**Hospital delivery robot with a locker cart**

**Who needs it, and why**
- Hospital logistics departments, whose porters spend their shifts carrying medicines, samples and small supplies.
- A robot that drives itself and takes along a three-door locker on a separate wheeled cart. One cart can stand on a ward while the robot is out with another.

**What it must do**
- Carry 30 kg: 10 kg and at least 60 litres in each compartment.
- Shelves between 450 and 1,350 mm above the floor.
- Drive at 1 m/s and run 9.5 hours on a charge. Recharge within 9 hours while switched on.
- Cross 10 mm lift sills fully loaded, also at a crawl.
- Keep each compartment locked without power, and open it with a key if the electronics fail.
- Show people where it is heading, and talk to staff by screen and sound.

**Limits**
- Robot and cart together: 800 mm wide, 900 mm long, 1,750 mm high, 150 kg empty.
- It shares corridors and lifts with patients. It must stop for people and at stairs, and anyone beside it must be able to stop it from either side. ISO 3691-4 applies.
- If it dies in a corridor, one person must be able to free the cart and push the robot away.
- Wiped down daily; splashes must not reach the electrics. Quiet enough for wards at night.

**What it must fit**
- The existing charging docks: 28.8 V, 10 A, two power poles and a pilot pole, centred 166 mm above the floor.

**Volume, cost and making**
- 40 a year.
- Mid-priced: cost matters, but not ahead of safety and uptime.
- Built by a small robot maker with its own metalwork shop. There is no money for injection moulds, and two people assemble with hand tools.

# The design

**Where the cart goes**

Towing is the obvious layout. A robot 714 mm long with a 618 mm locker behind it makes 1,332 mm, against a limit of 900. So the cart straddles the robot: the robot backs in under it, and only a slim mast with the screen stands in front. That gives 794 mm. The lowest shelf then lies at 530 mm and the highest at 1,190, and everything in the robot behind the mast must fit under a deck at 400 mm.

I could lift the cart off the floor. Loaded, it weighs a budgeted 45 + 30 = 75 kg, or 736 N, and it would stand on the robot's casters, whose rear pair is 320 mm apart. Left on its own casters it has a stance of 642 mm, and the coupling only has to locate and tow it.

**Grip on uneven floors**

Two driven wheels in the middle turn the robot on the spot, and four casters carry the ends. Six wheels fixed to a stiff chassis would leave a drive wheel hanging at the first hollow, so each drive sits on a sprung arm.

The spring gives 2.28 N/mm × 54 mm = 123 N. Through levers of 190 and 120 mm that puts 195 N on the tyre; the drive's own 50 N makes 245 N. Over the 12 mm of travel each way this changes by about 70 N. The arm's pivot lies only 46 mm above the floor, so braking takes 46/120 = 0.38 of the braking force off the tyre's load. At axle height it would take 0.67.

Mast and screen make the bare robot nose-heavy. Two 10 mm steel plates in the tail should keep about 90 N on the rear casters, an estimate still to be tested.

**Drive torque, and the sill**

With the budgeted 115 kg empty, everything weighs 145 kg loaded. Accelerating at 0.5 m/s² takes 73 N and rolling about 28 N. Each 150 W motor gives 0.48 N m × 20 × 0.9 = 8.6 N m at the wheel, so two give 215 N on 160 mm tyres. 120 rpm is 1 m/s.

The sill is harder. With 160 N of the cart on the coupling, its front casters carry about 330 N, and a 75 mm wheel needs 0.93 of its load to start up a 10 mm step: 307 N. That is above the rated force, and also above what tyres of the usual hardness grip at their resting load, 490 × 0.6 = 294 N. Taken rolling at 0.25 m/s, the machine brings 4.5 J to a step that needs 3.3 J. At 0.1 m/s it brings 0.7 J. For such a crawl the drivers are set to give their 20 A peak, and the tyres have a soft tread of 75 Shore A.

The wheel's load stays off the gearhead. The 20 mm axle runs in two 6004 bearings in the arm; the outer one sees 245 × 54/16 = 830 N, against a static rating of about 5 kN.

**Finding and holding the cart**

Acetal bars on the cart's rails leave 4 mm a side, and two buffers meet the mast's back to end the docking. Two pins then rise 46 mm into cones that catch them 14 mm off centre. Lowered, their tips lie at 390 mm, below the deck.

Each pin is sprung with about 80 N and follows the cart 10 mm up and down on a sill. The cart's socket plate clears the deck by 14 mm, so 4 mm remain when it sinks. Should both pins miss and be pushed down 22 mm, the springs ask 2 × 62 × 2.04 = 253 N; a small stepper with a Tr8 × 2 screw gives 330 N, and the screw holds without power.

A sprung contact feeds the locker with 12 V, only while both pins are up. The deck's slots are where wiping water gets in, so each has a gasketed well under it that drains through a hose to the floor.

**Seeing and stopping**

One laser scanner in front and one behind look out through the slit between bumper and belt. Four sensors watch for stairs; the front beams meet the floor 590 mm ahead of the casters. After 0.1 s of reaction, 490 mm remain, which asks 1.0 m/s², or 145 N from tyres that carry 490 N.

The bumpers trip after 2 mm and have 9 mm left. With the same 0.1 s of reaction and then 1.5 m/s², about what the tyres can hold with a full load, that stops the machine from only 0.07 m/s, so they are a last resort at creeping speed. A safety controller drops the drives' contactor, and spring brakes on the motors close.

The base has a stop button on each side, but at 260 mm, under the locker's edge, so one has to stoop. Two more sit on the mast's sides, 900 mm up. The shell leaves only some 10 mm beside the tubes, and a button reaches 47 mm in, so each has a yellow box outside the shell. The box's two feet pass through the shell and stand on the tube, which takes the blow; a bead of silicone, not drawn yet, closes its edge.

For a dead robot, a key switch fed by a small reserve battery opens the brakes one way and lowers the pins the other.

**Energy**

The mean draw is 135 W, so 9.5 hours take 1,283 Wh. Lead-acid at about 35 Wh/kg would weigh 37 kg. A 25.6 V, 60 Ah lithium iron phosphate pack holds 1,536 Wh in 13 kg and suits the dock's 28.8 V. Nothing has a fan.

**Locker**

Each compartment is 443 × 495 × 310 mm, or 68 litres. Walls, shelves and doors are 1.5 mm aluminium, folded for stiffness; the cart's frame is welded steel. The solenoid bolts lock without power, and a key turns the tongue that the bolt holds out of its way. The hinge lugs are S355, since someone will lean on an open door.

**Mast**

Two 40 × 40 × 5 aluminium tubes run from the chassis plate into the head, braced at the deck plate. A push of 100 N at their top bends them about 1 mm over the 820 mm above the brace.

**Making 40 a year without injection moulds**

- Chassis, cart and cabinet: laser-cut and folded sheet, with sawn and bent tube in the cart's frame, largely welded. Folds must be open to a press brake.
- Deck, mast shell, bumpers and top cap: vacuum-formed ABS, which asks for draft and one pulling direction.
- Base covers, screen housing and the mast's stop boxes: printed PETG, split to fit the printer.
- Shoulders at the mast's foot: sintered PA12, as they have undercuts.
- Arms are milled; axles, pins and cones are turned.
- Motors, casters, locks, sensors and boards' components are bought.

**Cables, assembly and service**

Cables run in lanes along both sides of the battery, with slack at the arms. Those for the head climb between the mast's tubes, and those for the mast's stop buttons outside the right one. The lock wires stay inside the cabinet's front wall, so none crosses a hinge.

The drives are built on the bench and pinned into the chassis. The chassis plate follows, then electronics, mast, covers, coupling and deck. Four screws free the deck, two more the battery's strap, and the battery lifts out through a window in the plate below.

**Check against the brief**

- Payload and volume: met, 10 kg and 68 litres a compartment, against 60. In the middle of a shelf's open edge, 100 N stress its 20 mm fold alone to 124 N/mm²; the sheet yields at about 190.
- Shelf heights: met, 530 to 1,190 mm, within 450 to 1,350.
- Speed: met, 1 m/s at 120 rpm, of the 150 that the motors reach.
- Run time: met by calculation, with 84% of the battery used. Two side sensors, at an assumed 4 W each, make it 143 × 9.5 / 1,536 = 88%. A pack aged below that has to be replaced.
- Recharge while on: met by calculation without the side sensors. The electronics take about 3.5 of the 10 A, so 50 Ah need 7.7 of the 9 hours. With the sensors, 53 Ah at 6.2 A need 8.5 hours, which is to be tested.
- Size: met, 724 × 794 × 1,547 mm; 780 wide with the cart's casters turned outward. The limits are 800 × 900 × 1,750.
- Mass: the budget is 115 kg. Adding up the pieces points nearer 130, still under 150; to be weighed.
- 10 mm sill: to be tested, at 0.25 m/s and at a crawl. At a crawl the drives' rated force falls short, and the drivers give their 20 A peak, 2 × 17 / 0.08 = 425 N. The robot's front casters then already stand on the step, which lifts its middle by 5 mm and takes 5 × 70 / 12 = 29 N off each tyre. Pulling presses them down again, so with a friction of 0.6 they would grip 0.6 × (490 − 58) / (1 − 0.6 × 0.38) = 336 N of it, against 307 + 28 = 335 N, with the cart's pitching left out. Hence the soft tread: at an assumed 0.7 it grips 0.7 × 432 / (1 − 0.7 × 0.38) = 412 N. The cart's pieces add up to some 52 kg rather than 45, though, which raises the need to about 375 N. The crawl and the driven wheels' own climb have to be tested with the soft tread before release.
- Stopping for people and at stairs, and ISO 3691-4: to be tested; missed beside the cart. The cart hides both flanks from the scanners, so its corners are held to 0.3 m/s in turns. They can still press someone against a wall, so the robot needs a safety sensor on each side, looking out over the cart's rail; its room behind the side cover and its view past the cart's legs have to be worked out. Whether the scanners' zone outputs satisfy the standard is still to be shown; it takes safety laser scanners of performance level d, and room for their larger bodies.
- Stop from either side: met, with a button on each side of the mast at 900 mm and one on each side of the base at 260 mm.
- Locking without power, and the key: met. Without power the bolts stay out, and a quarter turn of the key frees the door.
- Dead robot: met for a flat main battery, by the key switch; the pushing effort is to be tested. The key acts through the motor and lift drivers, so a failed one keeps a brake or the pins locked: a release that bypasses them has to be worked out.
- Heading, screen and sound: met, with a floor projector, a 10.1 inch display and two speakers.
- Splashes and noise: to be tested.
- Dock: met for height, supply and poles: 166 mm, contacts for 30 V and 15 A, two poles and a pilot. With the cart on, the contact lies 108 mm inside the cart's rear edge, so the dock's reach is to be tested.
- Making: met without injection moulds; the hours that two people need for 40 a year have to be worked out.
- Cost: not costed; parts and work have to be priced before release.

One more weak spot: a 100 N push sinks the locker's end walls by an estimated 3 mm, in spite of their ribs. This stays open: they need closer ribs or a thicker skin, and the buyer must say what push they have to stand.

**Not yet in the model that follows**
- Side sensors, safety scanners: no release without them.
- A release for brakes and pins that bypasses the drivers.
- Closer ribs or a thicker skin for the locker's end walls.
- The silicone bead round the mast's stop boxes.

design.py (build123d, millimetres) builds the pieces and their assembly, and ends with product, the parts list, where each made piece names the folder of its shop programs. Its other words: bodies: what moves as one, the first standing still; joins: how the copies of a body hold; joints: a tree, each at 0 in the pose drawn; flexible: thin and springy; stops: copies that meet at the end of a range; loops: pins that close a linkage; couples: gears, screws, belts and cables; followers: pushed along until they touch; rolls: how it runs on the floor; springs: their two ends; cables: drawn only; order: each copy with the way it comes from, and how far; show: about six seconds of the product at work; along: threaded on before the wire is fixed; in_place: wound, tied or threaded where it sits; carries: the load of its use; yearly: how many are made in a year; spec: the ratings, loads, sizes and flows of such a product; drives: what moves each axis; tools: tool points with their payload; unit: two parts of one bought reducer or screw. Part 1 of 6:

FILE: design.py
"""Hospital delivery robot with a three-door locker cart. It drives toward -y; the doors are on its left, +x."""

import functools
import math

from build123d import *


# Holes: a tapped hole is drawn at its major diameter
M3, M4, M5, M6, M8, M10, M12 = 3, 4, 5, 6, 8, 10, 12
CLEAR = {M3: 3.4, M4: 4.5, M5: 5.5, M6: 6.6, M8: 9, M10: 11}
PILOT = {2.9: 2.3, 3.5: 2.7, 4.2: 3.3}  # for tapping screws
CLINCH, CLINCH_STANDOFF = {M4: (5.4, 7.9, 2), M6: (8.7, 11, 4)}, (4.2, 8)  # shank, body, height; shank, length
WELD_NUT = {M6: (8, 11, 5, 0.75), M8: (10.5, 14, 6.5, 0.9), M10: (12.5, 17, 8, 1.15), M12: (14.8, 19, 10, 1.4)}  # DIN 929: hole, flats, height, pilot
GROMMET, CHASSIS_GROMMET, LOOM_GROMMET, POST_SEAL = (16, 11, 3), (24, 18, 4), (40, 32, 4), (26, 20.6, 4)  # hole, bore, sheet
SEAM = 0.5  # between covers
WALL = 3  # of all plastic covers
TRIM = 0.1  # play at the trimmed edge of a formed cover
EDGE_BREAK = 0.3  # x 45 degrees, on the cut edges of sheet that a hand meets; drawn square

# Chassis; pan, bulkheads and bumper slides are alike before and behind MID
MID = -20
TRAY_T, TRAY_HALF, TRAY_FRONT, TRAY_REAR, TRAY_Z = 4, 216, -281, 221, 100
PAN_HALF, PAN_FRONT, PAN_Z, WHEEL_NOTCH = 196, -148, 22, 76
BULKHEAD_T, BULKHEAD_HALF, BULKHEAD_Y, BULKHEAD_FLANGE = 3, 212, -180, 28
BULKHEAD_SCREWS = [(x, -165) for x in (-200, -158, 158, 200)]
PLATE_Z, PLATE_T, PLATE_INSET = 180, 4, 22
PLATE_TOP = PLATE_Z + PLATE_T
LOOM_HOLES, REAR_CABLE_HOLE, DRAIN_HOLE = [(0, -251), (0, 62)], (-60, 256), (0, 80)
POST_D, POST_THREAD = 16, 14
POSTS = [(side * 187, y) for side in (1, -1) for y in (-195, 20, 225)]
WEIGHT_T, WEIGHT_Y, WEIGHT_CORNER, WEIGHT_NOTCH, WEIGHT_SCREW, WEIGHT_RELIEFS = 10, (146, 266), 24, (30, 206), (100, 162), (14, 20, 32)  # reliefs: screw head, weld nut, grommet

# Base casters, 75 mm on a 77 x 67 plate
CASTERS = [(172, -240), (-172, -240), (160, 180), (-160, 180)]
CASTER_D, CASTER_W, CASTER_TRAIL, CASTER_PLATE, CASTER_HOLES = 75, 25, 30, (77, 67, 2.5), (61.5, 51.5)
CASTER_SCREWS = [(x + i * CASTER_HOLES[0] / 2, y + j * CASTER_HOLES[1] / 2) for x, y in CASTERS for i in (1, -1) for j in (1, -1)]

# Drive: x along the axle from the robot's middle
WHEEL_D, WHEEL_W, TRACK, RIM_D, TYRE_BORE, HUB_W, END_WASHER = 160, 40, 420, 130, 127, 24, (28, 5)
RIM_T, HUB_HOLE, HUB_CIRCLE = 7, 25, 76
AXLE_Z, WHEEL_IN = WHEEL_D / 2, (TRACK - WHEEL_W) / 2
ARM_IN, ARM_W, ARM_HUB, ARM_SHANK, ARM_TAIL, ARM_END = 141, 45, 66, 34, 26, 88
ARM_X, PIVOT_Y, PIVOT_DROP, ARM_SWING = ARM_IN + ARM_W / 2, -120, 34, 5.7  # the pivot lies low, so that braking takes little load off the tyre
PIVOT_PIN_D, PIVOT_HEAD = 11.96, (17, 3)
PIVOT_D, PIVOT_BUSH, LUG_T, LUG_H, LUG_GAP = 12, (12, 14, 15, 20), 4, 32, 47.6
AXLE_D, BEARING_D, BEARING_W, BEARING_X, SPACER_W, SLEEVE_D, SLEEVE_BORE = 20, 42, 12, 150, 4, 25, 20.1  # bearings 6004
BEARING_END = BEARING_X + 2 * BEARING_W + SPACER_W
CIRCLIP_GROOVE, SEAL = (44.5, 1.85), (25, 35, 7)  # DIN 472 42 x 1.75; DIN 3760
TAIL_D, TAIL_X, COLLAR_X, AXLE_END, AXLE_THREAD = 14, 119, 146, 213, 18
WHEEL_KEY, TAIL_KEY = (6, 20, 201, 3.5), (5, 20, 132, 3)  # DIN 6885: width, length, middle, depth in the shaft
HUB_KEYWAY = 12.8  # DIN 6885, from the axis
GEAR_SQUARE, GEAR_L, GEAR_PILOT, GEAR_PILOT_L, GEAR_CIRCLE, GEAR_RATIO, GEAR_SINK = 60, 46, 50, 4, 70, 20, 5.5
MOTOR_D, MOTOR_L, BRAKE_D, BRAKE_L, ENCODER_D, ENCODER_L = 70, 50, 56, 29, 44, 10
MOTOR_X = ARM_IN - GEAR_L - MOTOR_L
SPRING_Y, SPRING_D, SPRING_WIRE, SPRING_COILS, SPRING_FITTED, SPRING_FREE = 70, 32, 2.8, 11, 72, 126  # 123 N: each tyre bears 245 N
SEAT_D, SEAT_T, SEAT_SPIGOT, SEAT_STUD, SEAT_RELIEF, SEAT_SLOT = 34, 3, (26, 8), 30, (7.8, 4), (2, 2.5)
SPRING_Z = AXLE_Z + ARM_TAIL / 2 + SEAT_T
BUFFER_D, BUFFER_H, BUFFER_THREAD, DROOP_Y, BUMP_Y, BUMP_SPACER = 20, 30, 9, -59, -13, 25

# Bumpers: half width, (front, bow, corner), (rear, bow, corner)
FRONT_BUMPER = (362, (-388, 1000, 30), (-270, 0, 14))
REAR_BUMPER = (248, (90, 0, 20), (326, 750, 45))
BUMPER_Z, BUMPER_H, BUMPER_DRAFT, BUMPER_EDGE, BUMPER_TRAVEL = 40, 59, 3, 7, 11  # at its steel stop the front bumper still leads the front light by 7
FRONT_THROAT, REAR_THROAT, REAR_BUMPER_END = (250, -296, 10), (222, 246, 20), 178  # half width, end, corner
GUIDE_T, GUIDE_HALF, GUIDE_FRONT, GUIDE_DEPTH, GUIDE_LOW, GUIDE_SCREW_X = 3, 86, -250, 59, 58, 58
ROD_X, ROD_Z, ROD_D, ROD_L, ROD_HOLE, ROD_SLOT, ROD_THREAD = 74, 76, 10, 100, 10.2, 13, 12
SWITCH_X, SWITCH_GAP, SWITCH_L, FLAG_H, FLAG_T = 45, 0.5, 30, 22, 3
CARRIER_T, CARRIER_INSET, CARRIER_HALVES, CARRIER_Y = 4, 11, (320, 200), GUIDE_FRONT + GUIDE_DEPTH - ROD_L
BUMPER_SPRING = (16, 1.3, 8, GUIDE_FRONT - CARRIER_Y, 58)  # outside, wire, coils, fitted, free
SENSOR_L, SENSOR_HOLE = 45, 12.3
DROP_ROOTS, DROP_TOE, DROP_TILT = [(160, -283), (128, 236)], 25, 15  # the beams leave through the slit and meet the floor 590 before the front casters
DROP_T, DROP_W, DROP_FOOT, DROP_LEG, DROP_EYE, DROP_NOSE, DROP_SCREW = 2, 28, 18, 38, 26, 20, (8, 11)
SCANNERS, SCANNER_SIDE, SCANNER_H, SCANNER_HOLES = [(0, -300), (0, 235)], 50, 70, 40

# Black covers
BASE = (254, (-352, 950, 42), (298, 950, 42))
BASE_MID = (BASE[1][0] + BASE[2][0]) / 2
BELT_Z, BELT_TOP, BAND_INSET, BAND_TOP, BAND_FRONT_TOP = 148, 220, 14, 303, 323
CENTRE_HALF, SIDE_FRONT = 125, -165
SCOOP_IN, SCOOP_Y, SCOOP_Z, SCOOP_FLANK, SCOOP_ROOF = 118, -318, (223, 286), 30, 50  # a hollow in the band on each side of the front camera
CORNER_NOSE = -343.3  # the corner covers' edge is broken at the seam
SIDE_X, SIDE_TOP_X, SIDE_POCKET = 252, 242, (262, 214, 264, 16)  # pocket: length, from, to, depth
TAB_W, TAB_T, TAB_HEEL, GUSSET_TOP = 20, 6, 10, 245
CENTRE_TAB, CORNER_TAB, SIDE_TAB_X, SIDE_TABS_Y, CORNER_TABS_Y = (105, -315), (150, -309), 222, (-120, 80), (-190, 140)
LENS_AT, LENS_L, LENS_H, LENS_ENDS = (222, -278, 186), 102, 20, (200.5, -236)
STOP_AT, STOP_HOLE, STOP_RECESS = (212, 188, 260), 22.3, (66, 70)  # IEC 60947-5-1 panel hole
STOP_WALL, STOP_BRACKET, STOP_SCREWS, HEEL = 2, (4, 44, 29, 22), (189, 26), (151, 10)  # bracket: thickness, width, foot, top over the button
BREAKER_Z, BREAKER_WINDOW, RELEASE_Y = 239.5, (14, 22), -45  # in the pocket of the right side
CAMERA_RECESS, CHARGER_RECESS, BELT_HOLE = (96, 34, 1.5), (56, 30, 1), (140, 163, 6)
FRONT_CAMERA_Z, REAR_CAMERA_Z, RECORDER_AT, CHARGER_Z = 290, 254, (68, 262), 166
SKIRT_T, SKIRT_X, SKIRT_Z, SKIRT_MID, SKIRT_HALF, SKIRT_FLANGE = 1.5, 245, 35, -55, 200, 29
SKIRT_SCREWS = [(224, SKIRT_MID + y) for y in (-165, -30, 165)]  # clear of the wheel
CAMERA, CAMERA_NOSE, CAMERA_EARS = (90, 20, 24), (84, 14), 104
PROJECTOR, PROJECTOR_NOSE, PROJECTOR_EARS = (44, 28, 50), (16, 10), 58
RECORDER, RECORDER_NOSE, RECORDER_EARS = (48, 24, 16), (44, 20), 62
CHARGER, CHARGER_NOSE, CHARGER_EARS = (26, 26, 18), (22, 24), 40
EAR_BOSS, EAR_T = 6, 3

# White deck, its light lines and the shoulders
DECK = (254, (-330, 0, 66), (300, 950, 66))
DECK_FOOT, DECK_Z, DECK_TOP, DECK_FRONT, DECK_WAIST, DECK_FLARE, DECK_DRAFT, DECK_EDGE = 305, 313, 400, -239, 23, 40, 5, 10
RIDGE, RIDGE_H = (170, 204, -222, 206), 10
RECESSES, RECESS_DEPTH = [(88, 128, -165, -55), (88, 128, 198, 244)], 4
DECK_SCREWS = [(side * 108, y) for side in (1, -1) for y in (-148, 221)]
SLOT, SLOT_Y, DISH, DECK_HOLE = (32, 76, 5), 138, (54, 98, 3), 5.5
SLOT_GASKET = (57, 101, 8, 5.5)  # inside, width, thickness
LIGHT_T, LIGHT_W, LIGHT_START, LIGHT_INSET = 10, 14, -135, 3
FRONT_LIGHT = (256, -370, 890, 36)  # half width, front, bow, depth
SHOULDER_FACE = ((-100, 196), 299)  # centre and radius of its profile
SHOULDER_HALF, SHOULDER_TOP, SHOULDER_FOOT, SHOULDER_EDGE = 322, 435, 333, 9
FACET_AT, FACET_TURN, FACET_RISE = (300, -290, 375), 26, 32
EAR_FRONT, EAR_TIP, EAR_BACK, EAR_ROOT = (-305, 323), (-232, 270), (-203, 273), 345
SHOULDER_SCREWS = [(173, 366), (204, 366)]
PANEL_AT, PANEL_LEAN, PANEL, BUTTON_D, BUTTON_PITCH = (33, -43), -62, (74, 18, 1.5), 12, 18
BUTTON_ROW = [(k - 1.5) * BUTTON_PITCH for k in range(4)]

# Deck plate and coupling
DECK_PLATE_T, DECK_PLATE_HALF, DECK_PLATE_REAR, DECK_FLANGE_Z = 4, 212, 247, 350
DECK_PLATE_TOP = DECK_TOP - RECESS_DEPTH - WALL
DECK_PLATE_Z = DECK_PLATE_TOP - DECK_PLATE_T
PIN_X, PIN_Y, CONTACT_Y, LIFT, CART_FLOAT = 68, 120, 160, 46, 10  # on a sill the cart rises and sinks by CART_FLOAT
PIN_D, PIN_TOP, PIN_NOSE, PIN_TAPER, PIN_LAND, PIN_NECK, PIN_STEM, PIN_FLOAT = 20, 436, 14, (6, 6), 18.04, 17, 10, 22
PIN_SLEEVE, PIN_SLEEVE_BORES, PIN_SLEEVE_END = (28, 26), (18, 23), 3  # outside, length; the land is pressed into the smaller bore
BUSH_BORE, BUSH_D, BUSH_Z, BUSH_FLANGE, BUSH_SCREWS, WIPER, WIPER_LIP = 20.2, 28, 364, (48, 5), 38, (20, 24, 3), (22, 1)
BUSH_GASKET, BUSH_SQUEEZE = 1.5, 0.3
BUSH_SEAT = DECK_PLATE_Z - BUSH_GASKET + BUSH_SQUEEZE
PIN_SPRING, CONTACT_SPRING = (22, 2, 10, 50, 90), (16, 1, 10, 26, 72)  # each pin takes 80 N of the cart's weight
CROSSBAR_T, CROSSBAR_HALF, CROSSBAR_Y = 6, 106, (102, 176)
PIN_SHOULDER_Z = BUSH_Z - CART_FLOAT - 1
CROSSBAR_TOP = PIN_SHOULDER_Z - PIN_SLEEVE_END - PIN_SPRING[3]
CRADLE_T, CRADLE_HALF, CRADLE_FLANGE, CRADLE_Y, CRADLE_Z = 3, 100, 28, (86, 190), 236
CRADLE_SCREWS = [(side * 117, y) for side in (1, -1) for y in (104, 172)]
STEPPER, STEPPER_L, STEPPER_HOLES, STEPPER_PILOT, LEAD_D, LEAD, LEAD_L = 42.3, 48, 31, 22, 8, 2, 100  # NEMA 17, Tr8 x 2
NUT_FLANGE, NUT_BARREL, NUT_CIRCLE = (22, 3.5), 10.2, 16
CONTACT_D, CONTACT_H, CONTACT_NECK, CONTACT_BORE, CONTACT_STUD, CONTACT_RISE = 20, 14, 13, 6, 24, 15  # the pins have centred the cart before the head meets its pad
CONTACT_ROOM, CONTACT_PAD, PAD_HOLE, PAD_SCREWS = 32, (52, 28, 3), 32, 44
LIFT_SWITCH_GAP, DOWN_SWITCH, CART_SENSOR_Z, BONDED_SEAL = 1, (-36, 146), 399, (12.7, 18, 1.5)
DRAIN_AT, BARB, HOSE = (50, 97), (4.5, 8, 4, 4.8, 14, 2.5), (4, 6)  # barb: thread's length, flats, hexagon's height, barbs, tail, bore
DRAIN_WAY = [(4, 73, 296), (4, 73, 166), (4, DRAIN_HOLE[1], 130), (4, DRAIN_HOLE[1], PAN_Z - 4)]

# Electrics on the chassis plate
BATTERY, BATTERY_Y, STRAP_T, STRAP_W, STRAP_HALF, STRAP_SCREW_X, TRAY_LIP = (280, 170, 180), -48, 2, 40, 178, 163, 22
PAD = (200, 36, 4)
UNITS = {  # length, width, height; places (x, y, turn)
    "Computer": ((180, 56, 110), [(44, -180, 0)]),
    "Motor driver": ((84, 46, 32), [(84, 68, 0), (-84, 68, 0)]),
    "Motion controller": ((56, 36, 20), [(76, 124, 0)]),
    "Lift driver": ((56, 36, 22), [(-76, 124, 0)]),
    "Main breaker": ((50, 26, 68), [(-217, 25, 90)]),
    "Contactor": ((50, 26, 52), [(195, 68, 90)]),
    "Converter": ((120, 26, 56), [(195, -74, 90)]),
    "Reserve battery": ((70, 26, 58), [(-195, -106, 90)]),
    "Amplifier": ((40, 26, 16), [(185, -245, 90)]),
}
UNIT_EAR, UNIT_FOOT, UNIT_PLUG = 12, 2, 8
SAFETY, SAFETY_AT, SAFETY_MODULE, SAFETY_ROWS = (90, 101, 120), (-120, -187), 22.5, (-42, -28, -14, 0, 14, 36)  # five rows of plug terminals, and the Ethernet socket
DIN_RAIL, DIN_RAIL_L, DIN_SLOT, END_CLAMP, RAIL_SEAT = (35, 15, 27, 1.5), 108, (25, 5.2, 36), (6, 44, 32), 2.5  # EN 60715 TH 35-15: width, height, foot, sheet; slot: length, width, pitch
BOARD_T, STANDOFF, BOARD_MARGIN = 1.6, 10, 5
POWER_BOARD, POWER_BOARD_AT = (150, 80), (0, 196)
POWER_PLUGS = {"supply": (54, 29), "contactor": (30, 29), "logic": (-6, 29), "converter": (-32, 29), "safety": (-54, 29),
               "precharge": (57, -31), "left": (38, -29), "lift": (8, -29), "right": (-22, -29), "reserve": (-54, -29)}
CHARGE_BOARD, CHARGE_BOARD_AT, CHARGE_PLUGS = (76, 56), (-125, 190), {"dock": (27, 0), "battery": (-27, 0)}
CHARGE_PEGS, PEG_Y, PEG_D = {"dock": 16.04, "battery": 12.34}, -3.01, 3  # Molex Mega-Fit 76829
IO_BOARD, LIGHT_BOARD_AT, LOCK_BOARD_AT = (90, 64), (130, 178), (110, 1110)
IO_IN, IO_OUT, IO_LOADS, IO_LAMPS = (-25, -25), (-25, 25), [(x, 25) for x in (-7, 10, 27)], [(x, -25) for x in (-7, 10, 27)]  # its sockets

# Mast and head
MAST_HALF, MAST_NOSE, MAST_BOW, MAST_CORNER, MAST_BACK = 162, -361, 450, 54, -240
MAST_Z, MAST_TOP, MAST_LEAN, MAST_SPLAY = SHOULDER_FOOT + SEAM, 1064, 1.1, 3
LIP_LEDGE = (18, 6)  # under the shell's foot
LIP_CREST = (341, 530)  # height in the middle, radius: the lip ends on the mast with a land of 1, not with a feather edge
MAST_NOTCH, NOTCH_PLAY = [(132, 1002), (62, 966)], 1  # under the bezel
UPRIGHT, UPRIGHT_T, UPRIGHT_X, UPRIGHT_TOP = 40, 5, 130, 1190  # the uprights run on inside the head and carry it
UPRIGHT_Y = MAST_BACK - UPRIGHT / 2
FOOT_T, FOOT_SCREWS = 8, [(side * 100, y) for side in (1, -1) for y in (-290, -230)]  # four M8 on 200 x 60
BRACE_SCREWS = [(120, 366), (140, 366)]
BACK_T, BACK_HALF, BACK_Z, BACK_SCREW_X, BACK_SCREWS_Z, BACK_SLOT = 2, 165, 401, 122, (430, 645, 860), (88, 14, 508)
BACK_ARCH = 12
PANE_T = 1.5
MAST_STOP_AT, STOP_BOX = (214, -261, 900), (40, 835, 924)  # box: width, from, to
BOX_FEET_Y, BOX_FEET_Z, BOX_FOOT, BOX_WINDOW = -265, (824, 935), (169, 12), (30, 34, 855)  # foot: face, diameter; window in the shell: width, height, middle
EYE_Z, EYE_D, READER_Z, PAD_Y, EYE_SCREWS, READER_SCREWS = 880, 40, 932, -337, 54, 66
SPEAKER_X, SPEAKER_Z, SPEAKER_Y, SPEAKER, SPEAKER_PAD = 80, 558, -331, (40, 28, 14), (56, 40)
GRILLE_D, GRILLE_PITCH, GRILLE_ROWS = 3, (8, 4.5), (6, 7, 6, 7, 6)  # a fifth of the grille is open
GRILLE = [(side * SPEAKER_X + (i - (n - 1) / 2) * GRILLE_PITCH[0], SPEAKER_Z + (row - 2) * GRILLE_PITCH[1]) for side in (1, -1) for row, n in enumerate(GRILLE_ROWS) for i in range(n)]
RIB_H, RIB_W, RIB_TAB = 16, 10, 6
POCKET = [(70, 428, 12), (58, 503, 14), (-58, 503, 14), (-70, 428, 12)]
POCKET_APEX, POCKET_DOWN, POCKET_UP, POCKET_EYE = (-332, 463), 30, 38, 26
HEAD_BACK, HEAD_SPLIT = -237, -252
HEAD = [(950, 165, -352, 453, 57), (1005, 165, -352, 470, 57), (1064, 165, -350, 520, 55), (1120, 164, -344, 600, 52), (1170, 160, -336, 650, 48),
        (1200, 152, -328, 650, 45), (1222, 138, -316, 600, 42), (1235, 119, -302, 520, 38), (1242, 94, -286, 420, 28), (1245, 62, -268, 300, 16)]  # z, half, nose, bow, corner
HEAD_ROOM = [(945, 162, -349, 450, 54), (1005, 162, -349, 467, 54), (1064, 162, -347, 517, 52), (1120, 161, -341, 597, 49), (1170, 157, -333, 647, 45),
             (1199, 149, -325, 647, 42), (1220, 135, -313, 597, 39), (1232, 117, -300, 517, 35), (1239, 92, -284, 417, 25)]
HEAD_SEAM = [(-400, 958), (-346, 958, 30), (-262, 1034, 90), (-236, 1068)]
SCREEN_AT, SCREEN_TILT, WINDOW, DISPLAY, VESA = (0, -322, 1105), 7, (224, 152), (236, 168, 14), 75  # VESA MIS-D 75
SCREEN_FRAME = (252, 182, 1)
DISPLAY_BOSSES, FACE_CAMERA_Z = [(i * 76, j * 91) for i in (1, -1) for j in (1, -1)], 978  # bosses
HEAD_SCREWS, HEAD_BOLTS_Z = [(157, 1130), (-157, 1130), (60, 1228), (-60, 1228)], (1078, 1180)

# Cart
CAB_HALF, CAB_FRONT, CAB_REAR, CAB_CORNER = 285, -212, 406, 16  # two buffers keep it 25 behind the head
CAB_MID = (CAB_FRONT + CAB_REAR) / 2
FRAME_Z, FRAME_H, FRAME_W, FRAME_T = 448, 50, 20, 2
FRAME_TOP, FRAME_IN = FRAME_Z + FRAME_H, CAB_HALF - FRAME_W
SIDE_TUBE_HALF = CAB_REAR - CAB_MID - FRAME_W / 2 - 3
LEG, LEG_Y, LEG_R, LEG_KNEES, LEG_FOOT_X = (20, 30), -129, 60, (342, 240), 340
RAIL_T, RAIL_X, RAIL_Z, RAIL_LIP, RAIL_FRONT, RAIL_NOTCH = 2, (270, 352), (32, 188), 60, -146, (-44, 90)
SEAT_PLATE_T, SEAT_PLATE_L, TWIN_AT = 5, 56, (321, -116)
TWIN_D, TWIN_W, TWIN_WHEEL_W, TWIN_H, TWIN_TRAIL = 75, 62, 21, 87, 26
BEAM_T, BEAM_FLANGE, BEAMS, BEAM_BOLT, LOOM_X = 3, 34, [(-120, 1), (30, 1), (246, -1)], 19, 100
CABINET_BOLTS = [(side * 175, y - way * (BEAM_BOLT - BEAM_T)) for side in (1, -1) for y, way in BEAMS]
SOCKET_T, SOCKET_Z, SOCKET_HALF, SOCKET_HOLE, SOCKET_LEG, SOCKET_BOLT_X = 5, 414, 100, 38, 44, 70
SOCKET_MOUTH, SOCKET_D, SOCKET_H, SOCKET_BODY, SOCKET_FLANGE = 35, 15, 18, 26, (44, 3)  # a 90 degree cone, which catches a pin 14 off its middle
PIN_SEAT_Z, PAD_Z = SOCKET_Z + (SOCKET_MOUTH - PIN_D) / 2, SOCKET_Z + SOCKET_T + STANDOFF
GUIDE_BAR, GUIDE_BAR_Z, GUIDE_BAR_HALF, GUIDE_LEAD, GUIDE_BAR_SCREWS = (12, 20), 160, 225, 60, (-170, 0, 170)

# Cabinet
SKIN_T, END_PLATE_T, CAB_TOP, CAP_H = 1.5, 3, 1532, 15
CAB_Z, CAB_CEILING = FRAME_TOP + END_PLATE_T, CAB_TOP - END_PLATE_T
POST_Y, MOUTH_X, LINER_BACK, RETURN_X = -152, 260, -185, 236  # inside
DOOR_Z, DOOR_PITCH, DOOR_GAP, DOOR_DEPTH, HINGE_INSET, DOOR_SWING = 520, 330, 3, 20, (8, 11), 110
SEAMS = [DOOR_Z + k * DOOR_PITCH for k in range(4)]
DOOR_MIDS = [z + DOOR_PITCH / 2 for z in SEAMS[:3]]
DOOR_FRONT, DOOR_REAR, DOOR_H = POST_Y + DOOR_GAP, 2 * CAB_MID - POST_Y - DOOR_GAP, DOOR_PITCH - 5.2
HINGE_X, HINGE_Y, HINGE_D, HINGE_BUSH, HINGE_LUG = CAB_HALF - HINGE_INSET[0], DOOR_REAR - HINGE_INSET[1], 6, (6, 8, 4, 12), (22, 2.5, 8)  # lug: width, thickness, reach into the post
HINGE_HOLE, PIN_HEAD, PIN_GRIPS, E_CLIP, SILL_GAP, SILL_HOLE = 6.2, (9, 1.5), (7, 12), (5, 11, 0.7), 2.5, 8  # DIN 6799 5: groove, outside, thickness
HINGE_BAR_T, HINGE_BAR_X, HINGE_SCREWS_Z = 3, (238, 281), [z + way * 125 for z in DOOR_MIDS for way in (-1, 1)]
SHELF_H, GASKET, GASKET_PAD = 20, (420, 8, 4), (30, 7)  # strip: length, width, height; its pad: length, height
STAY_T, STAY_W, STAY_SLOT, STAY_GAP, STAY_ON_DOOR, STAY_ON_SHELF = 3, 16, 6.4, 0.6, (-8, -150), (-52, -160)  # its pins, from the hinge
STAY_ANGLE, STAY_PLATE = (80, 40, 23), (48, 195)
DOOR_PLATE_T, DOOR_PLATE_Y, DOOR_PLATE_Z, CAM_T, CAM_W, CAM_WASHER = 3, (-145, -35), (-100, 60), 4, (22, 14), (3.2, 9, 0.8)
PULL, PULL_Y, PULL_POCKET, PULL_CUP, POCKET_Y, PULL_SCREWS = (60, 94, 4), -88, (28, 62, 17), (33, 84, 16), -79, 74
KEY_Y, KEY_DROP, KEY_D, KEY_L, CAM_L, LAMP_Y, LAMP_D = -106, 66, 16, 40, 34.5, -179, 8
LOCK_SET = 1.5  # each way in its slots
LOCK, LOCK_X, LOCK_SCREWS_X, BOLT, BOLT_REACH, BOLT_STROKE = (28, 42, 28), 250.2, (204, 220), (10, 12), 19, 10
DOOR_STOP_X, DOOR_STOP_Y = CAB_HALF - DOOR_DEPTH - 1, -143
WALL_SCREWS_Z, WALL_SCREW_X, WALL_SCREW_Y = [z + 100 for z in DOOR_MIDS], 247, -166
CAP_BLOCKS = [(side * 160, CAB_MID + way * 210) for side in (1, -1) for way in (1, -1)]
CAP_DRAFT, CAP_EDGE, LOOM_HOLE = 3, 8, (190, -174)
WALL_RIB_HALF, WALL_RIB_LEG, WALL_RIB_STEP, WALL_RIB_PLAY, WALL_RIB_SCREWS = 230, 25, (165, -188), 0.2, [(x, -180) for x in (-130, 0, 130)]
WALL_RIBS_Z = [CAB_Z + k * (CAB_CEILING - CAB_Z) / 4 for k in range(5)]
CART_BUFFER, CART_BUFFER_DROP = (30, CAB_FRONT - MAST_BACK - BACK_T, 12), 15  # diameter, height, stud; under the middle rib
CART_BUFFER_Z = WALL_RIBS_Z[2] - CART_BUFFER_DROP

X, Y, Z = Vector(1, 0, 0), Vector(0, 1, 0), Vector(0, 0, 1)
UP, DOWN = (Align.CENTER, Align.CENTER, Align.MIN), (Align.CENTER, Align.CENTER, Align.MAX)
CUT, KEEP = Mode.SUBTRACT, Mode.INTERSECT
SIDES = (1, -1)


def sin(degrees):
    return math.sin(math.radians(degrees))


def cos(degrees):
    return math.cos(math.radians(degrees))


def tan(degrees):
    return math.tan(math.radians(degrees))


def facing(point, way, across=None):
    """A place whose z points the given way."""
    return Plane(origin=point, x_dir=across or (Y if abs(Vector(way).X) > 0.9 else X), z_dir=way).location


def block(x0, x1, y0, y1, z0, z1, mode=Mode.ADD):
    with Locations(((x0 + x1) / 2, (y0 + y1) / 2, (z0 + z1) / 2)):
        Box(abs(x1 - x0), abs(y1 - y0), abs(z1 - z0), mode=mode)


def pegs(points, way, d, length, mode=Mode.ADD):
    """Cylinders that start at the points and run the given way."""
    with Locations(*[facing(point, way) for point in points]):
        Cylinder(d / 2, length, align=UP, mode=mode)


def holes(points, way, d, depth):
    pegs(points, way, d, depth, CUT)


def outline(plane, corners):
    """A polygon; a third number at a corner is its radius."""
    area = sum(a[0] * b[1] - b[0] * a[1] for a, b in zip(corners, [*corners[1:], corners[0]]))
    with BuildSketch(plane) as sketch:
        Polygon(*[corner[:2] for corner in (corners if area > 0 else corners[::-1])], align=None)
        for u, v, radius in (corner for corner in corners if len(corner) > 2 and corner[2]):
            fillet(sketch.vertices().sort_by_distance((u, v, 0))[0], radius)
    return sketch.sketch


def rounded(plane, u, v, width, height, radius):
    with BuildSketch(plane) as sketch:
        with Locations((u, v)):
            if 2 * radius == height < width:
                SlotOverall(width, height)
            else:
                RectangleRounded(width, height, radius)
    return sketch.sketch


def strip(plane, path, t, radius=None):
    """The section of bent sheet: path is one face, the metal lies to its left, and radius is inside each bend."""
    ways = [(Vector(*b[:2]) - Vector(*a[:2])).normalized() for a, b in zip(path, path[1:])]
    near, far = [], []
    for point, before, after in zip(path, [ways[0], *ways], [*ways, ways[-1]]):
        inner, turn = point[2] if len(point) > 2 else radius or t, before.cross(after).Z
        shift = Z.cross(before + after) * (t / (1 + before.dot(after)))
        radii = (0, 0) if abs(turn) < 0.01 else (inner + t, inner) if turn > 0 else (inner, inner + t)
        near.append((*point[:2], radii[0]))
        far.append((point[0] + shift.X, point[1] + shift.Y, radii[1]))
    return outline(plane, near + far[::-1])


def bowed(half, front, rear, inset=0, z=0, splay=0):
    """A plan whose ends (y, radius of the bow, radius of the corners) are bowed; its sides splay toward the rear."""
    with BuildSketch(Plane.XY.offset(z)) as plan:
        with BuildLine():
            sides = []
            for way, (tip, bow, corner) in ((-1, front), (1, rear)):
                tip, corner = tip - way * inset, corner - inset
                sweep = math.degrees(math.asin((half - inset - corner) / (bow - inset - corner))) if bow else 0
                y = tip - way * (corner + (bow - inset - corner) * (1 - cos(sweep)))
                x = sides[0][0] + (y - corner * sin(splay) - sides[0][1]) * tan(splay) - corner * cos(splay) if sides else half - inset - corner
                last = 90 + way * splay
                arc = [(x + corner * sin(a), y + way * corner * cos(a)) for a in (sweep, (sweep + last) / 2, last)]
                other = [(-u, v) for u, v in arc]
                ThreePointArc(*arc)
                ThreePointArc(*other)
                ThreePointArc(arc[0], (0, tip), other[0]) if bow else Line(arc[0], other[0])
                sides.append(arc[2])
            Line(*sides)
            Line(*[(-u, v) for u, v in sides])
        make_face()
    return plan.sketch


def mound(plan, height, slope, edge=0):
    """A plan raised (or sunk) with sloping sides and a round far edge."""
    with BuildPart() as body:
        extrude(plan, abs(height), dir=Z * math.copysign(1, height))
        draft([face for face in body.faces() if abs(face.normal_at().Z) < 0.5], Plane.XY.offset(plan.face().center().Z), math.copysign(slope, height))
        if edge:
            fillet(body.edges().group_by(Axis.Z)[-1 if height > 0 else 0], edge)
    return body.part


def turned(profile):
    """Revolves (radius, z) corners about z."""
    revolve(outline(Plane.XZ, profile), Axis.Z)


def ring(bore, outside, width):
    with BuildPart() as part:
        Cylinder(outside / 2, width, align=UP)
        Cylinder(bore / 2, width, align=UP, mode=CUT)
    return part.part


def mirrored(left):
    with BuildPart() as right:
        mirror(left, about=Plane.YZ)
    return right.part


def other_end(y, about=MID):
    return 2 * about - y


def corners_of(size, at=(0, 0)):
    """The four screws of a board."""
    return [(at[0] + i * (size[0] / 2 - BOARD_MARGIN), at[1] + j * (size[1] / 2 - BOARD_MARGIN)) for i in SIDES for j in SIDES]


def ear_screws(name):
    (length, _, _), places = UNITS[name]
    reach = (length + UNIT_EAR) / 2
    return [(x + way * reach * cos(turn), y + way * reach * sin(turn)) for x, y, turn in places for way in SIDES]


def on(points, z):
    return [(x, y, z) for x, y in points]


def both_sides(points):
    return [(side * x, *rest) for side in SIDES for x, *rest in points]


def both_ends(points, about=MID):
    return [*points, *[(-x, other_end(y, about), *rest) for x, y, *rest in points]]


# ---------------------------------------------------------------- chassis

GUIDE_Y = GUIDE_FRONT + GUIDE_DEPTH / 2
GUIDE_SCREWS = both_ends(both_sides([(GUIDE_SCREW_X, GUIDE_Y)]))
SCANNER_SCREWS = [(x + way * SCANNER_HOLES / 2, y) for x, y in SCANNERS for way in SIDES]
COVER_SCREWS = both_ends(both_sides([CENTRE_TAB, CORNER_TAB]), BASE_MID) + both_sides([(SIDE_TAB_X, y) for y in (*SIDE_TABS_Y, *CORNER_TABS_Y)])
UNIT_SCREWS = [point for name in UNITS for point in ear_screws(name)]
BOARD_SCREWS = corners_of(POWER_BOARD, POWER_BOARD_AT) + corners_of(IO_BOARD, LIGHT_BOARD_AT) + corners_of(CHARGE_BOARD, CHARGE_BOARD_AT)
DIN_RAIL_SCREWS = [(SAFETY_AT[0] + way * DIN_SLOT[2], SAFETY_AT[1]) for way in SIDES]
STRAP_SCREWS = both_sides([(STRAP_SCREW_X, BATTERY_Y)])
DROP_BRACKETS = [Location((side * x, y, PLATE_Z), (0, 0, side * turn)) for (x, y), turn in zip(DROP_ROOTS, (DROP_TOE, 180 - DROP_TOE)) for side in SIDES]
DROP_SCREWS = [tuple((place * Pos(side * DROP_SCREW[0], -DROP_SCREW[1])).position)[:2] for place in DROP_BRACKETS for side in SIDES]
STOP_BRACKET_SCREWS = both_sides([(STOP_SCREWS[0], STOP_AT[1] + way * STOP_SCREWS[1] / 2) for way in SIDES])
TIP_ROOM = 6  # holes under the tips of the chassis plate's screws


def make_chassis_tray():
    half = [(PAN_FRONT, TRAY_Z), (PAN_FRONT, PAN_Z)]
    waist = PAN_FRONT - 3 * TRAY_T
    edge = [(TRAY_HALF, TRAY_FRONT, 10), (TRAY_HALF, waist, 4), (PAN_HALF, waist, 4), (PAN_HALF, -WHEEL_NOTCH, 3), (ARM_IN + ARM_W, -WHEEL_NOTCH, 4), (ARM_IN + ARM_W, WHEEL_NOTCH, 4),
            (PAN_HALF, WHEEL_NOTCH, 3), (PAN_HALF, other_end(waist), 4), (TRAY_HALF, other_end(waist), 4), (TRAY_HALF, TRAY_REAR, 10)]
    with BuildPart() as tray:
        extrude(strip(Plane.YZ, [(TRAY_FRONT, TRAY_Z), *half, *[(other_end(y), z) for y, z in half[::-1]], (TRAY_REAR, TRAY_Z)], TRAY_T), TRAY_HALF + 1, both=True)
        extrude(outline(Plane.XY, edge + [(-x, y, r) for x, y, r in edge[::-1]]), PLATE_Z, mode=KEEP)
        holes(on(CASTER_SCREWS + both_sides([WEIGHT_SCREW]), TRAY_Z), Z, WELD_NUT[M8][0], TRAY_T)
        holes(on(GUIDE_SCREWS, TRAY_Z), Z, CLEAR[M6], TRAY_T)
        holes(on(both_ends([(0, GUIDE_Y)]), TRAY_Z), Z, CHASSIS_GROMMET[0], TRAY_T)  # cables of the bumper switches
        holes(both_sides([(ARM_X, DROOP_Y, PAN_Z)]), Z, CLEAR[M6], TRAY_T)
        holes([(*DRAIN_HOLE, PAN_Z)], Z, CHASSIS_GROMMET[0], TRAY_T)
    return tray.part


def make_tail_weight():
    """Two lie under the rear scanner's plane and balance mast and head, so that without its cart the robot's rear casters carry 90 N and stay down to 3 m/s2 of braking"""
    (front, rear), (notch, notch_y), (head, nut, grommet) = WEIGHT_Y, WEIGHT_NOTCH, WEIGHT_RELIEFS
    half = [(TRAY_HALF, front, 4), (TRAY_HALF, rear - WEIGHT_CORNER, 6), (TRAY_HALF - WEIGHT_CORNER, rear, 6), (notch, rear, 4), (notch, notch_y, 10)]
    with BuildPart() as weight:
        extrude(outline(Plane.XY, half + [(-x, y, r) for x, y, r in half[::-1]]), WEIGHT_T)
        for points, d in ((both_sides([WEIGHT_SCREW]), CLEAR[M8]), (GUIDE_SCREWS[2:], head), (CASTER_SCREWS[8:], nut), ([(0, other_end(GUIDE_Y))], grommet)):
            holes(on(points, 0), Z, d, WEIGHT_T)
        for x, y in CASTER_SCREWS[9::2]:  # the front row's reliefs run out at the edge
            block(x - nut / 2, x + nut / 2, front, y, 0, WEIGHT_T, CUT)
    return weight.part


def make_bulkhead():
    low, inner = TRAY_Z + TRAY_T, BULKHEAD_Y + BULKHEAD_FLANGE
    with BuildPart() as bulkhead:
        extrude(strip(Plane.YZ, [(inner, PLATE_Z), (BULKHEAD_Y, PLATE_Z), (BULKHEAD_Y, low), (inner, low)], BULKHEAD_T), BULKHEAD_HALF, both=True)
        holes(on(BULKHEAD_SCREWS, PLATE_Z), -Z, WELD_NUT[M6][0], BULKHEAD_T)
        holes(both_sides([(x, other_end(y), PLATE_Z) for x, y in ear_screws("Motion controller")]), -Z, TIP_ROOM, BULKHEAD_T)
    return bulkhead.part


def make_pivot_bracket():
    """About the pivot's axis, midway between the lugs."""
    half, back = LUG_GAP / 2 + LUG_T, PAN_FRONT + TRAY_T - PIVOT_Y
    with BuildPart() as bracket:
        extrude(strip(Plane.XY, [(-half, LUG_H / 2), (-half, back), (half, back), (half, LUG_H / 2)], LUG_T), LUG_H / 2, both=True)
        chamfer(bracket.edges().filter_by(Axis.X).group_by(Axis.Y)[-1], 6)
        holes([(-half, 0, 0)], X, PIVOT_D, 2 * half)
    return bracket.part


def make_chassis_plate():
    with BuildPart() as plate:
        extrude(bowed(*BASE, inset=PLATE_INSET, z=PLATE_Z), PLATE_T, dir=Z)
        for points, d in ((POSTS + both_ends(BULKHEAD_SCREWS) + both_sides([(ARM_X, BUMP_Y)]), CLEAR[M6]), (SCANNER_SCREWS, CLEAR[M4]), (BOARD_SCREWS, M3),
                          (COVER_SCREWS + UNIT_SCREWS + DROP_SCREWS + both_sides(SKIRT_SCREWS), M4), (STOP_BRACKET_SCREWS + DIN_RAIL_SCREWS, M5), (STRAP_SCREWS, WELD_NUT[M6][0]), (FOOT_SCREWS, WELD_NUT[M8][0]),
                          (both_sides([(ARM_X, SPRING_Y)]), WELD_NUT[M10][0]), (LOOM_HOLES, LOOM_GROMMET[0]), ([REAR_CABLE_HOLE], CHASSIS_GROMMET[0])):
            holes(on(points, PLATE_Z), Z, d, PLATE_T)
    return plate.part


def make_post():
    length = DECK_PLATE_Z - PLATE_TOP
    with BuildPart() as post:
        Cylinder(POST_D / 2, length, align=UP)
        chamfer(post.edges().filter_by(GeomType.CIRCLE), 0.5)
        for z, way in ((0, Z), (length, -Z)):
            holes([(0, 0, z)], way, M6, POST_THREAD)
            holes([(0, 0, z)], way, 5, POST_THREAD + 4)
    return post.part


DROP_PLACE = facing((0, DROP_EYE * sin(DROP_TILT), -DROP_EYE * cos(DROP_TILT)), (0, -cos(DROP_TILT), -sin(DROP_TILT)))  # on the back of the bracket's leg


def make_sensor_bracket():
    """Hangs under the chassis plate, and aims a drop sensor at the floor ahead."""
    with BuildPart() as bracket:
        extrude(strip(Plane.YZ, [(DROP_LEG * sin(DROP_TILT), -DROP_LEG * cos(DROP_TILT)), (0, 0), (-DROP_FOOT, 0)], DROP_T), DROP_W / 2, both=True)
        holes(both_sides([(DROP_SCREW[0], -DROP_SCREW[1], 0)]), -Z, CLEAR[M4], DROP_T)
        holes([DROP_PLACE.position], Plane(DROP_PLACE).z_dir, SENSOR_HOLE, DROP_T)
    return bracket.part


def make_stop_bracket():
    """Takes a blow on the stop button down to the chassis plate; from the foot of the button's panel."""
    t, width, foot, over = STOP_BRACKET
    eye = STOP_AT[2] - PLATE_TOP
    with BuildPart() as bracket:
        extrude(strip(Plane.XZ, [(-foot, 0), (0, 0), (0, eye + over)], t), width / 2, both=True)
        fillet(bracket.edges().filter_by(Axis.X).group_by(Axis.Z)[-1], 6)
        holes([(0, 0, eye)], -X, STOP_HOLE, t)
        holes([(STOP_SCREWS[0] - STOP_AT[0] + STOP_WALL, way * STOP_SCREWS[1] / 2, 0) for way in SIDES], Z, CLEAR[M5], t)
    return bracket.part


def make_battery_tray():
    half = BATTERY[1] / 2 + SEAM + STRAP_T
    with BuildPart() as tray:
        extrude(strip(Plane.YZ, [(-half, TRAY_LIP), (-half, 0), (half, 0), (half, TRAY_LIP)], STRAP_T), STRAP_HALF, both=True)
        holes(both_sides([(STRAP_SCREW_X, 0, 0)]), Z, CLEAR[M6], STRAP_T)
        holes(both_sides([(ARM_X, BUMP_Y - BATTERY_Y, 0)]), Z, 14, STRAP_T)  # over the bump stops' screws
        for side in SIDES:
            for way in SIDES:  # the lips end with the battery's flat sides
                block(side * BATTERY[0] / 2, side * STRAP_HALF, way * (half - 3 * STRAP_T), way * half, 0, TRAY_LIP, CUT)
    return tray.part


def make_battery_strap():
    half, top = BATTERY[0] / 2 + 1, BATTERY[2] + PAD[2] - 1
    with BuildPart() as strap:
        extrude(strip(Plane.XZ, [(-STRAP_HALF, 0), (-half, 0), (-half, top), (half, top), (half, 0), (STRAP_HALF, 0)], STRAP_T), STRAP_W / 2, both=True)
        holes(both_sides([(STRAP_SCREW_X, 0, 0)]), Z, CLEAR[M6], STRAP_T)
    return strap.part


def make_battery_pad():
    with BuildPart() as pad:
        extrude(rounded(Plane.XY, 0, 0, *PAD[:2], 4), PAD[2])
    return pad.part


# ---------------------------------------------------------------- drive and suspension

GEAR_SCREWS = [(GEAR_CIRCLE / 2 * cos(a), GEAR_CIRCLE / 2 * sin(a)) for a in range(45, 360, 90)]
HUB_HOLES = [(HUB_CIRCLE / 2 * cos(a), HUB_CIRCLE / 2 * sin(a)) for a in range(30, 360, 60)]


@functools.cache
def make_left_swing_arm():
    """The axle runs along z from the gearhead's face; toward -x the shank is cranked down by 45 degrees to the pivot."""
    hub, shank, tail = ARM_HUB / 2, ARM_SHANK / 2, ARM_TAIL / 2
    pivot, knee, mitre, flank = (PIVOT_Y, -PIVOT_DROP, 0), PIVOT_Y + PIVOT_DROP, shank * tan(22.5), shank * sin(45)
    edge = [(ARM_END, tail, 4), (hub, tail, 9), (hub, hub, 8), (-hub, hub, 7), (-hub, shank, 8.5)]
    crank = [(knee - mitre, shank, 25), (PIVOT_Y - flank, flank - PIVOT_DROP), (PIVOT_Y + flank, -flank - PIVOT_DROP), (knee + mitre, -shank, 10)]
    with BuildPart() as arm:
        extrude(outline(Plane.XY, edge + crank + [(x, -y, r) for x, y, r in edge[::-1]]), ARM_W)
        pegs([pivot], Z, ARM_SHANK, ARM_W)
        holes([pivot], Z, PIVOT_BUSH[1], ARM_W)
        for d, depth in ((GEAR_PILOT, GEAR_PILOT_L + SEAM), (BEARING_D, BEARING_END - ARM_IN), (SEAL[1], ARM_W)):
            holes([(0, 0, 0)], Z, d, depth)
        holes([(0, 0, BEARING_X - ARM_IN)], -Z, *CIRCLIP_GROOVE)
        holes(on(GEAR_SCREWS, 0), Z, CLEAR[M5], ARM_W)
        holes(on(GEAR_SCREWS, ARM_W), -Z, 10, GEAR_SINK)
        holes([(SPRING_Y, -tail, ARM_W / 2)], Y, M10, ARM_TAIL)
        mouths = [edge for edge in arm.edges().filter_by(GeomType.CIRCLE) if edge.is_closed]
        for d, z in ((GEAR_PILOT, 0), (BEARING_D, GEAR_PILOT_L + SEAM), (SEAL[1], ARM_W), (PIVOT_BUSH[1], 0), (PIVOT_BUSH[1], ARM_W)):
            chamfer([edge for edge in mouths if abs(edge.radius - d / 2) < 0.01 and abs(edge.arc_center.Z - z) < 0.01], 0.5)
    return arm.part


def make_right_swing_arm():
    with BuildPart() as arm:
        mirror(make_left_swing_arm(), about=Plane.XZ)
    return arm.part


def make_axle():
    """Along z; the keyways face +y."""
    with BuildPart() as axle:
        turned([(0, TAIL_X), (TAIL_D / 2 - 1, TAIL_X), (TAIL_D / 2, TAIL_X + 1), (TAIL_D / 2, COLLAR_X), (SLEEVE_D / 2, COLLAR_X), (SLEEVE_D / 2, BEARING_X),
                (AXLE_D / 2, BEARING_X), (AXLE_D / 2, AXLE_END - 1), (AXLE_D / 2 - 1, AXLE_END), (0, AXLE_END)])
        holes([(0, 0, AXLE_END)], -Z, M8, AXLE_THREAD)
        holes([(0, 0, AXLE_END)], -Z, 6.8, AXLE_THREAD + 4)
        for (width, length, middle, depth), d in ((WHEEL_KEY, AXLE_D), (TAIL_KEY, TAIL_D)):
            extrude(rounded(Plane.ZX.offset(d / 2 - depth), middle, 0, length, width, width / 2), width, mode=CUT)
    return axle.part


def make_wheel_hub():
    rim = RIM_D / 2
    with BuildPart() as hub:
        turned([(AXLE_D / 2 + 0.5, 0), (rim - 1, 0), (rim, 1), (rim, WHEEL_W - 1), (rim - 1, WHEEL_W), (rim - RIM_T, WHEEL_W), (rim - RIM_T, HUB_W), (AXLE_D / 2, HUB_W), (AXLE_D / 2, 0.5)])
        block(0, HUB_KEYWAY, -WHEEL_KEY[0] / 2, WHEEL_KEY[0] / 2, 0, HUB_W, CUT)
        holes(on(HUB_HOLES, 0), Z, HUB_HOLE, HUB_W)
    return hub.part


def make_end_washer():
    return ring(CLEAR[M8], *END_WASHER)


def make_bearing_spacer():
    return ring(SLEEVE_BORE, SLEEVE_D, SPACER_W)


def make_seal_sleeve():
    with BuildPart() as sleeve:
        add(ring(SLEEVE_BORE, SLEEVE_D, WHEEL_IN - BEARING_END))
        chamfer(sleeve.edges().filter_by(GeomType.CIRCLE).group_by(SortBy.RADIUS)[-1], 0.5)
    return sleeve.part


PIVOT_GRIP = LUG_GAP + 2 * LUG_T + 0.3


def make_pivot_pin():
    r, head, top = PIVOT_PIN_D / 2, PIVOT_HEAD[0] / 2, PIVOT_HEAD[1]
    with BuildPart() as pin:
        turned([(0, top), (head - 0.5, top), (head, top - 0.5), (head, 0), (r, 0), (r, -PIVOT_GRIP), (5.75, -PIVOT_GRIP), (5.75, -PIVOT_GRIP - 1.1),  # groove for DIN 471 12 x 1
                (r, -PIVOT_GRIP - 1.1), (r, -PIVOT_GRIP - 3.5), (r - 0.5, -PIVOT_GRIP - 4), (0, -PIVOT_GRIP - 4)])
    return pin.part

def make_spring_seat():
    """Its slotted stud sets the preload."""
    spigot = SEAT_SPIGOT[0] / 2
    with BuildPart() as seat:
        turned([(0, SEAT_T + SEAT_SPIGOT[1]), (spigot - 1, SEAT_T + SEAT_SPIGOT[1]), (spigot, SEAT_T + SEAT_SPIGOT[1] - 1), (spigot, SEAT_T), (SEAT_D / 2, SEAT_T), (SEAT_D / 2, 0),
                (SEAT_RELIEF[0] / 2, 0), (SEAT_RELIEF[0] / 2, -SEAT_RELIEF[1]), (M10 / 2, -SEAT_RELIEF[1]), (M10 / 2, 1 - SEAT_STUD), (M10 / 2 - 1, -SEAT_STUD), (0, -SEAT_STUD)])
        block(-M10, M10, -SEAT_SLOT[0] / 2, SEAT_SLOT[0] / 2, -SEAT_STUD, SEAT_SLOT[1] - SEAT_STUD, CUT)
    return seat.part


def coil(outside, wire, fitted):
    return ring(outside - 2 * wire, outside, fitted)


def make_suspension_spring():
    return coil(SPRING_D, SPRING_WIRE, SPRING_FITTED)


# ---------------------------------------------------------------- bumpers


def bumper_body(plan, inset=0, hem=0):
    """The outside, or with an inset the room under the skin; hem runs on below the trim line."""
    return mound(bowed(*plan, inset=inset / cos(BUMPER_DRAFT) - hem * tan(BUMPER_DRAFT), z=BUMPER_Z - hem), BUMPER_H - inset + hem, BUMPER_DRAFT, BUMPER_EDGE - inset)


def throat(half, end, corner, z):
    """The chassis runs into it as the bumper gives way."""
    return outline(Plane.XY.offset(z), [(half, 0), (half, end, corner), (-half, end, corner), (-half, 0)])


def make_front_bumper():
    with BuildPart() as bumper:
        add(bumper_body(FRONT_BUMPER))
        add(bumper_body(FRONT_BUMPER, WALL), mode=CUT)
        extrude(throat(*FRONT_THROAT, BUMPER_Z), BUMPER_H, mode=CUT)
    return bumper.part


def make_rear_bumper():
    with BuildPart() as bumper:
        add(bumper_body(REAR_BUMPER))
        add(bumper_body(REAR_BUMPER, WALL), mode=CUT)
        block(-400, 400, 0, REAR_BUMPER_END, 0, PLATE_Z, CUT)
        extrude(throat(*REAR_THROAT, BUMPER_Z), BUMPER_H, mode=CUT)
    return bumper.part


def make_bumper_guide():
    """The rods' slots let the bumper swing by 1.6 degrees, so that a push at its end doesn't jam it."""
    rear = GUIDE_FRONT + GUIDE_DEPTH
    with BuildPart() as guide:
        extrude(strip(Plane.YZ, [(rear, GUIDE_LOW), (rear, TRAY_Z), (GUIDE_FRONT, TRAY_Z), (GUIDE_FRONT, GUIDE_LOW)], GUIDE_T), GUIDE_HALF, both=True)
        holes(both_sides([(ROD_X, GUIDE_FRONT, ROD_Z)]), Y, ROD_HOLE, GUIDE_T)
        for side in SIDES:
            extrude(rounded(Plane.XZ.offset(-rear), side * ROD_X, ROD_Z, ROD_SLOT, ROD_HOLE, ROD_HOLE / 2), GUIDE_T, mode=CUT)
        holes(both_sides([(SWITCH_X, rear, ROD_Z)]), -Y, WELD_NUT[M12][0], GUIDE_T)
        holes([(0, GUIDE_FRONT, ROD_Z)], Y, CLEAR[M5], GUIDE_T)
        holes(both_sides([(GUIDE_SCREW_X, GUIDE_Y, TRAY_Z)]), -Z, WELD_NUT[M6][0], GUIDE_T)
        holes([(0, GUIDE_Y, TRAY_Z)], -Z, CHASSIS_GROMMET[0] + 6, GUIDE_T)
    return guide.part


def bumper_carrier(half, tip, bow):
    """Bonded under the bumper's top from end to end; its tab takes the rods."""
    top, root = BUMPER_Z + BUMPER_H - WALL, CARRIER_Y - 2.5 * CARRIER_T
    with BuildPart() as carrier:
        extrude(bowed(half, (tip + CARRIER_INSET, bow - CARRIER_INSET, 8), (root, 0, 4), z=top), CARRIER_T, dir=-Z)
        extrude(strip(Plane.YZ, [(CARRIER_Y, GUIDE_LOW), (CARRIER_Y, top), (root, top)], CARRIER_T), GUIDE_HALF, both=True)
        holes(both_sides([(ROD_X, CARRIER_Y, ROD_Z)]), -Y, CLEAR[M6], CARRIER_T)
    return carrier.part


def make_front_carrier():
    return bumper_carrier(CARRIER_HALVES[0], *FRONT_BUMPER[1][:2])


def make_rear_carrier():
    return bumper_carrier(CARRIER_HALVES[1], other_end(REAR_BUMPER[2][0]), REAR_BUMPER[2][1])


def make_switch_flag():
    """Joins the rods behind the guide. It rests before the two inductive switches, and 2 mm of travel at either end breaks their circuit."""
    with BuildPart() as flag:
        extrude(rounded(Plane.XY, 0, 0, 2 * GUIDE_HALF, FLAG_H, 3), FLAG_T)
        holes(both_sides([(ROD_X, 0, 0)]), Z, CLEAR[M6], FLAG_T)
    return flag.part


def make_bumper_spring():
    return coil(*BUMPER_SPRING[:2], BUMPER_SPRING[3])


# ---------------------------------------------------------------- coupling

CRADLE_TOP = CRADLE_Z + CRADLE_T
CROSSBAR_Z = CROSSBAR_TOP - CROSSBAR_T
STEPPER_SCREWS = [(i * STEPPER_HOLES / 2, PIN_Y + j * STEPPER_HOLES / 2) for i in SIDES for j in SIDES]
NUT_SCREWS = [(NUT_CIRCLE / 2 * cos(a), PIN_Y + NUT_CIRCLE / 2 * sin(a)) for a in range(0, 360, 90)]
PIN_BUSH_SCREWS = both_sides([(PIN_X + way * BUSH_SCREWS / 2, PIN_Y) for way in SIDES])
CONTACT_POST_L = PAD_Z - CONTACT_H - CROSSBAR_TOP
LIFT_EYES = both_sides([(CRADLE_HALF, PIN_Y, PIN_SHOULDER_Z - PIN_SLEEVE[1] / 2)])  # of the switches that see the pins' sleeves
DECK_WINDOWS = [(0, -150, 170, 100, 20), (0, BATTERY_Y + 5, BATTERY[0] + 60, BATTERY[1] + 12, 12)]  # the computer's plugs; the battery lifts out


def make_deck_plate():
    with BuildPart() as plate:
        extrude(strip(Plane.YZ, [(DECK_PLATE_REAR, DECK_PLATE_TOP), (MAST_BACK, DECK_PLATE_TOP), (MAST_BACK, DECK_FLANGE_Z)], DECK_PLATE_T, 5), DECK_PLATE_HALF, both=True)
        chamfer(plate.edges().filter_by(Axis.Z).group_by(Axis.Y)[-1], 32)
        for points, d in ((POSTS, CLEAR[M6]), (CRADLE_SCREWS, CLEAR[M4]), (DECK_SCREWS + PIN_BUSH_SCREWS, M4), (both_sides([DRAIN_AT]), M5), (both_sides([(PIN_X, PIN_Y)]), BUSH_D + 0.3),
                          ([(PIN_X, CONTACT_Y)], POST_SEAL[0]), ([(-PIN_X, CONTACT_Y)], SENSOR_HOLE)):
            holes(on(points, DECK_PLATE_Z), Z, d, DECK_PLATE_T)
        for window in DECK_WINDOWS:
            extrude(rounded(Plane.XY.offset(DECK_PLATE_Z), *window), DECK_PLATE_T, mode=CUT)
        for points, d in ((BRACE_SCREWS, CLEAR[M5]), (SHOULDER_SCREWS, CLEAR[M4])):
            holes(both_sides([(x, MAST_BACK, z) for x, z in points]), Y, d, DECK_PLATE_T)
    return plate.part


def make_lift_cradle():
    """The ends of its two windows stop the crossbar."""
    half = [(-CRADLE_HALF - CRADLE_FLANGE, DECK_PLATE_Z - CRADLE_T), (-CRADLE_HALF, DECK_PLATE_Z - CRADLE_T), (-CRADLE_HALF, CRADLE_Z)]
    with BuildPart() as cradle:
        extrude(strip(Plane.XZ.offset(-CRADLE_Y[0]), half + [(-x, z) for x, z in half[::-1]], CRADLE_T), CRADLE_Y[0] - CRADLE_Y[1])
        block(-CROSSBAR_HALF, CROSSBAR_HALF, CROSSBAR_Y[0] - 0.3, CROSSBAR_Y[1] + 0.3, CROSSBAR_Z - LIFT - 0.3, CROSSBAR_TOP + 0.3, CUT)
        holes(on(CRADLE_SCREWS, DECK_PLATE_Z), -Z, CLINCH[M4][0], CRADLE_T)
        for points, d in (([(0, PIN_Y)], STEPPER_PILOT + 0.4), (STEPPER_SCREWS, CLEAR[M3]), (both_sides([(PIN_X, PIN_Y)]), 18), ([(PIN_X, CONTACT_Y)], GROMMET[0]), ([DOWN_SWITCH], SENSOR_HOLE)):
            holes(on(points, CRADLE_Z), Z, d, CRADLE_T)
        holes(LIFT_EYES[:1], -X, SENSOR_HOLE, 2 * CRADLE_HALF)
    return cradle.part


def make_crossbar():
    with BuildPart() as bar:
        extrude(rounded(Plane.XY.offset(CROSSBAR_Z), 0, sum(CROSSBAR_Y) / 2, 2 * CROSSBAR_HALF, CROSSBAR_Y[1] - CROSSBAR_Y[0], 3), CROSSBAR_T)
        for points, d in (([(0, PIN_Y)], NUT_BARREL + 0.3), (NUT_SCREWS, M3), ([*both_sides([(PIN_X, PIN_Y)]), (PIN_X, CONTACT_Y)], PIN_STEM + 0.5)):
            holes(on(points, CROSSBAR_Z), Z, d, CROSSBAR_T)
        for x, y in STEPPER_SCREWS:  # a driver's way to the motor's screws
            if y > PIN_Y:
                holes([(x, y, CROSSBAR_Z)], Z, 7, CROSSBAR_T)
            else:
                extrude(rounded(Plane.XY.offset(CROSSBAR_Z), x, CROSSBAR_Y[0], 8, 14, 3), CROSSBAR_T, mode=CUT)
    return bar.part
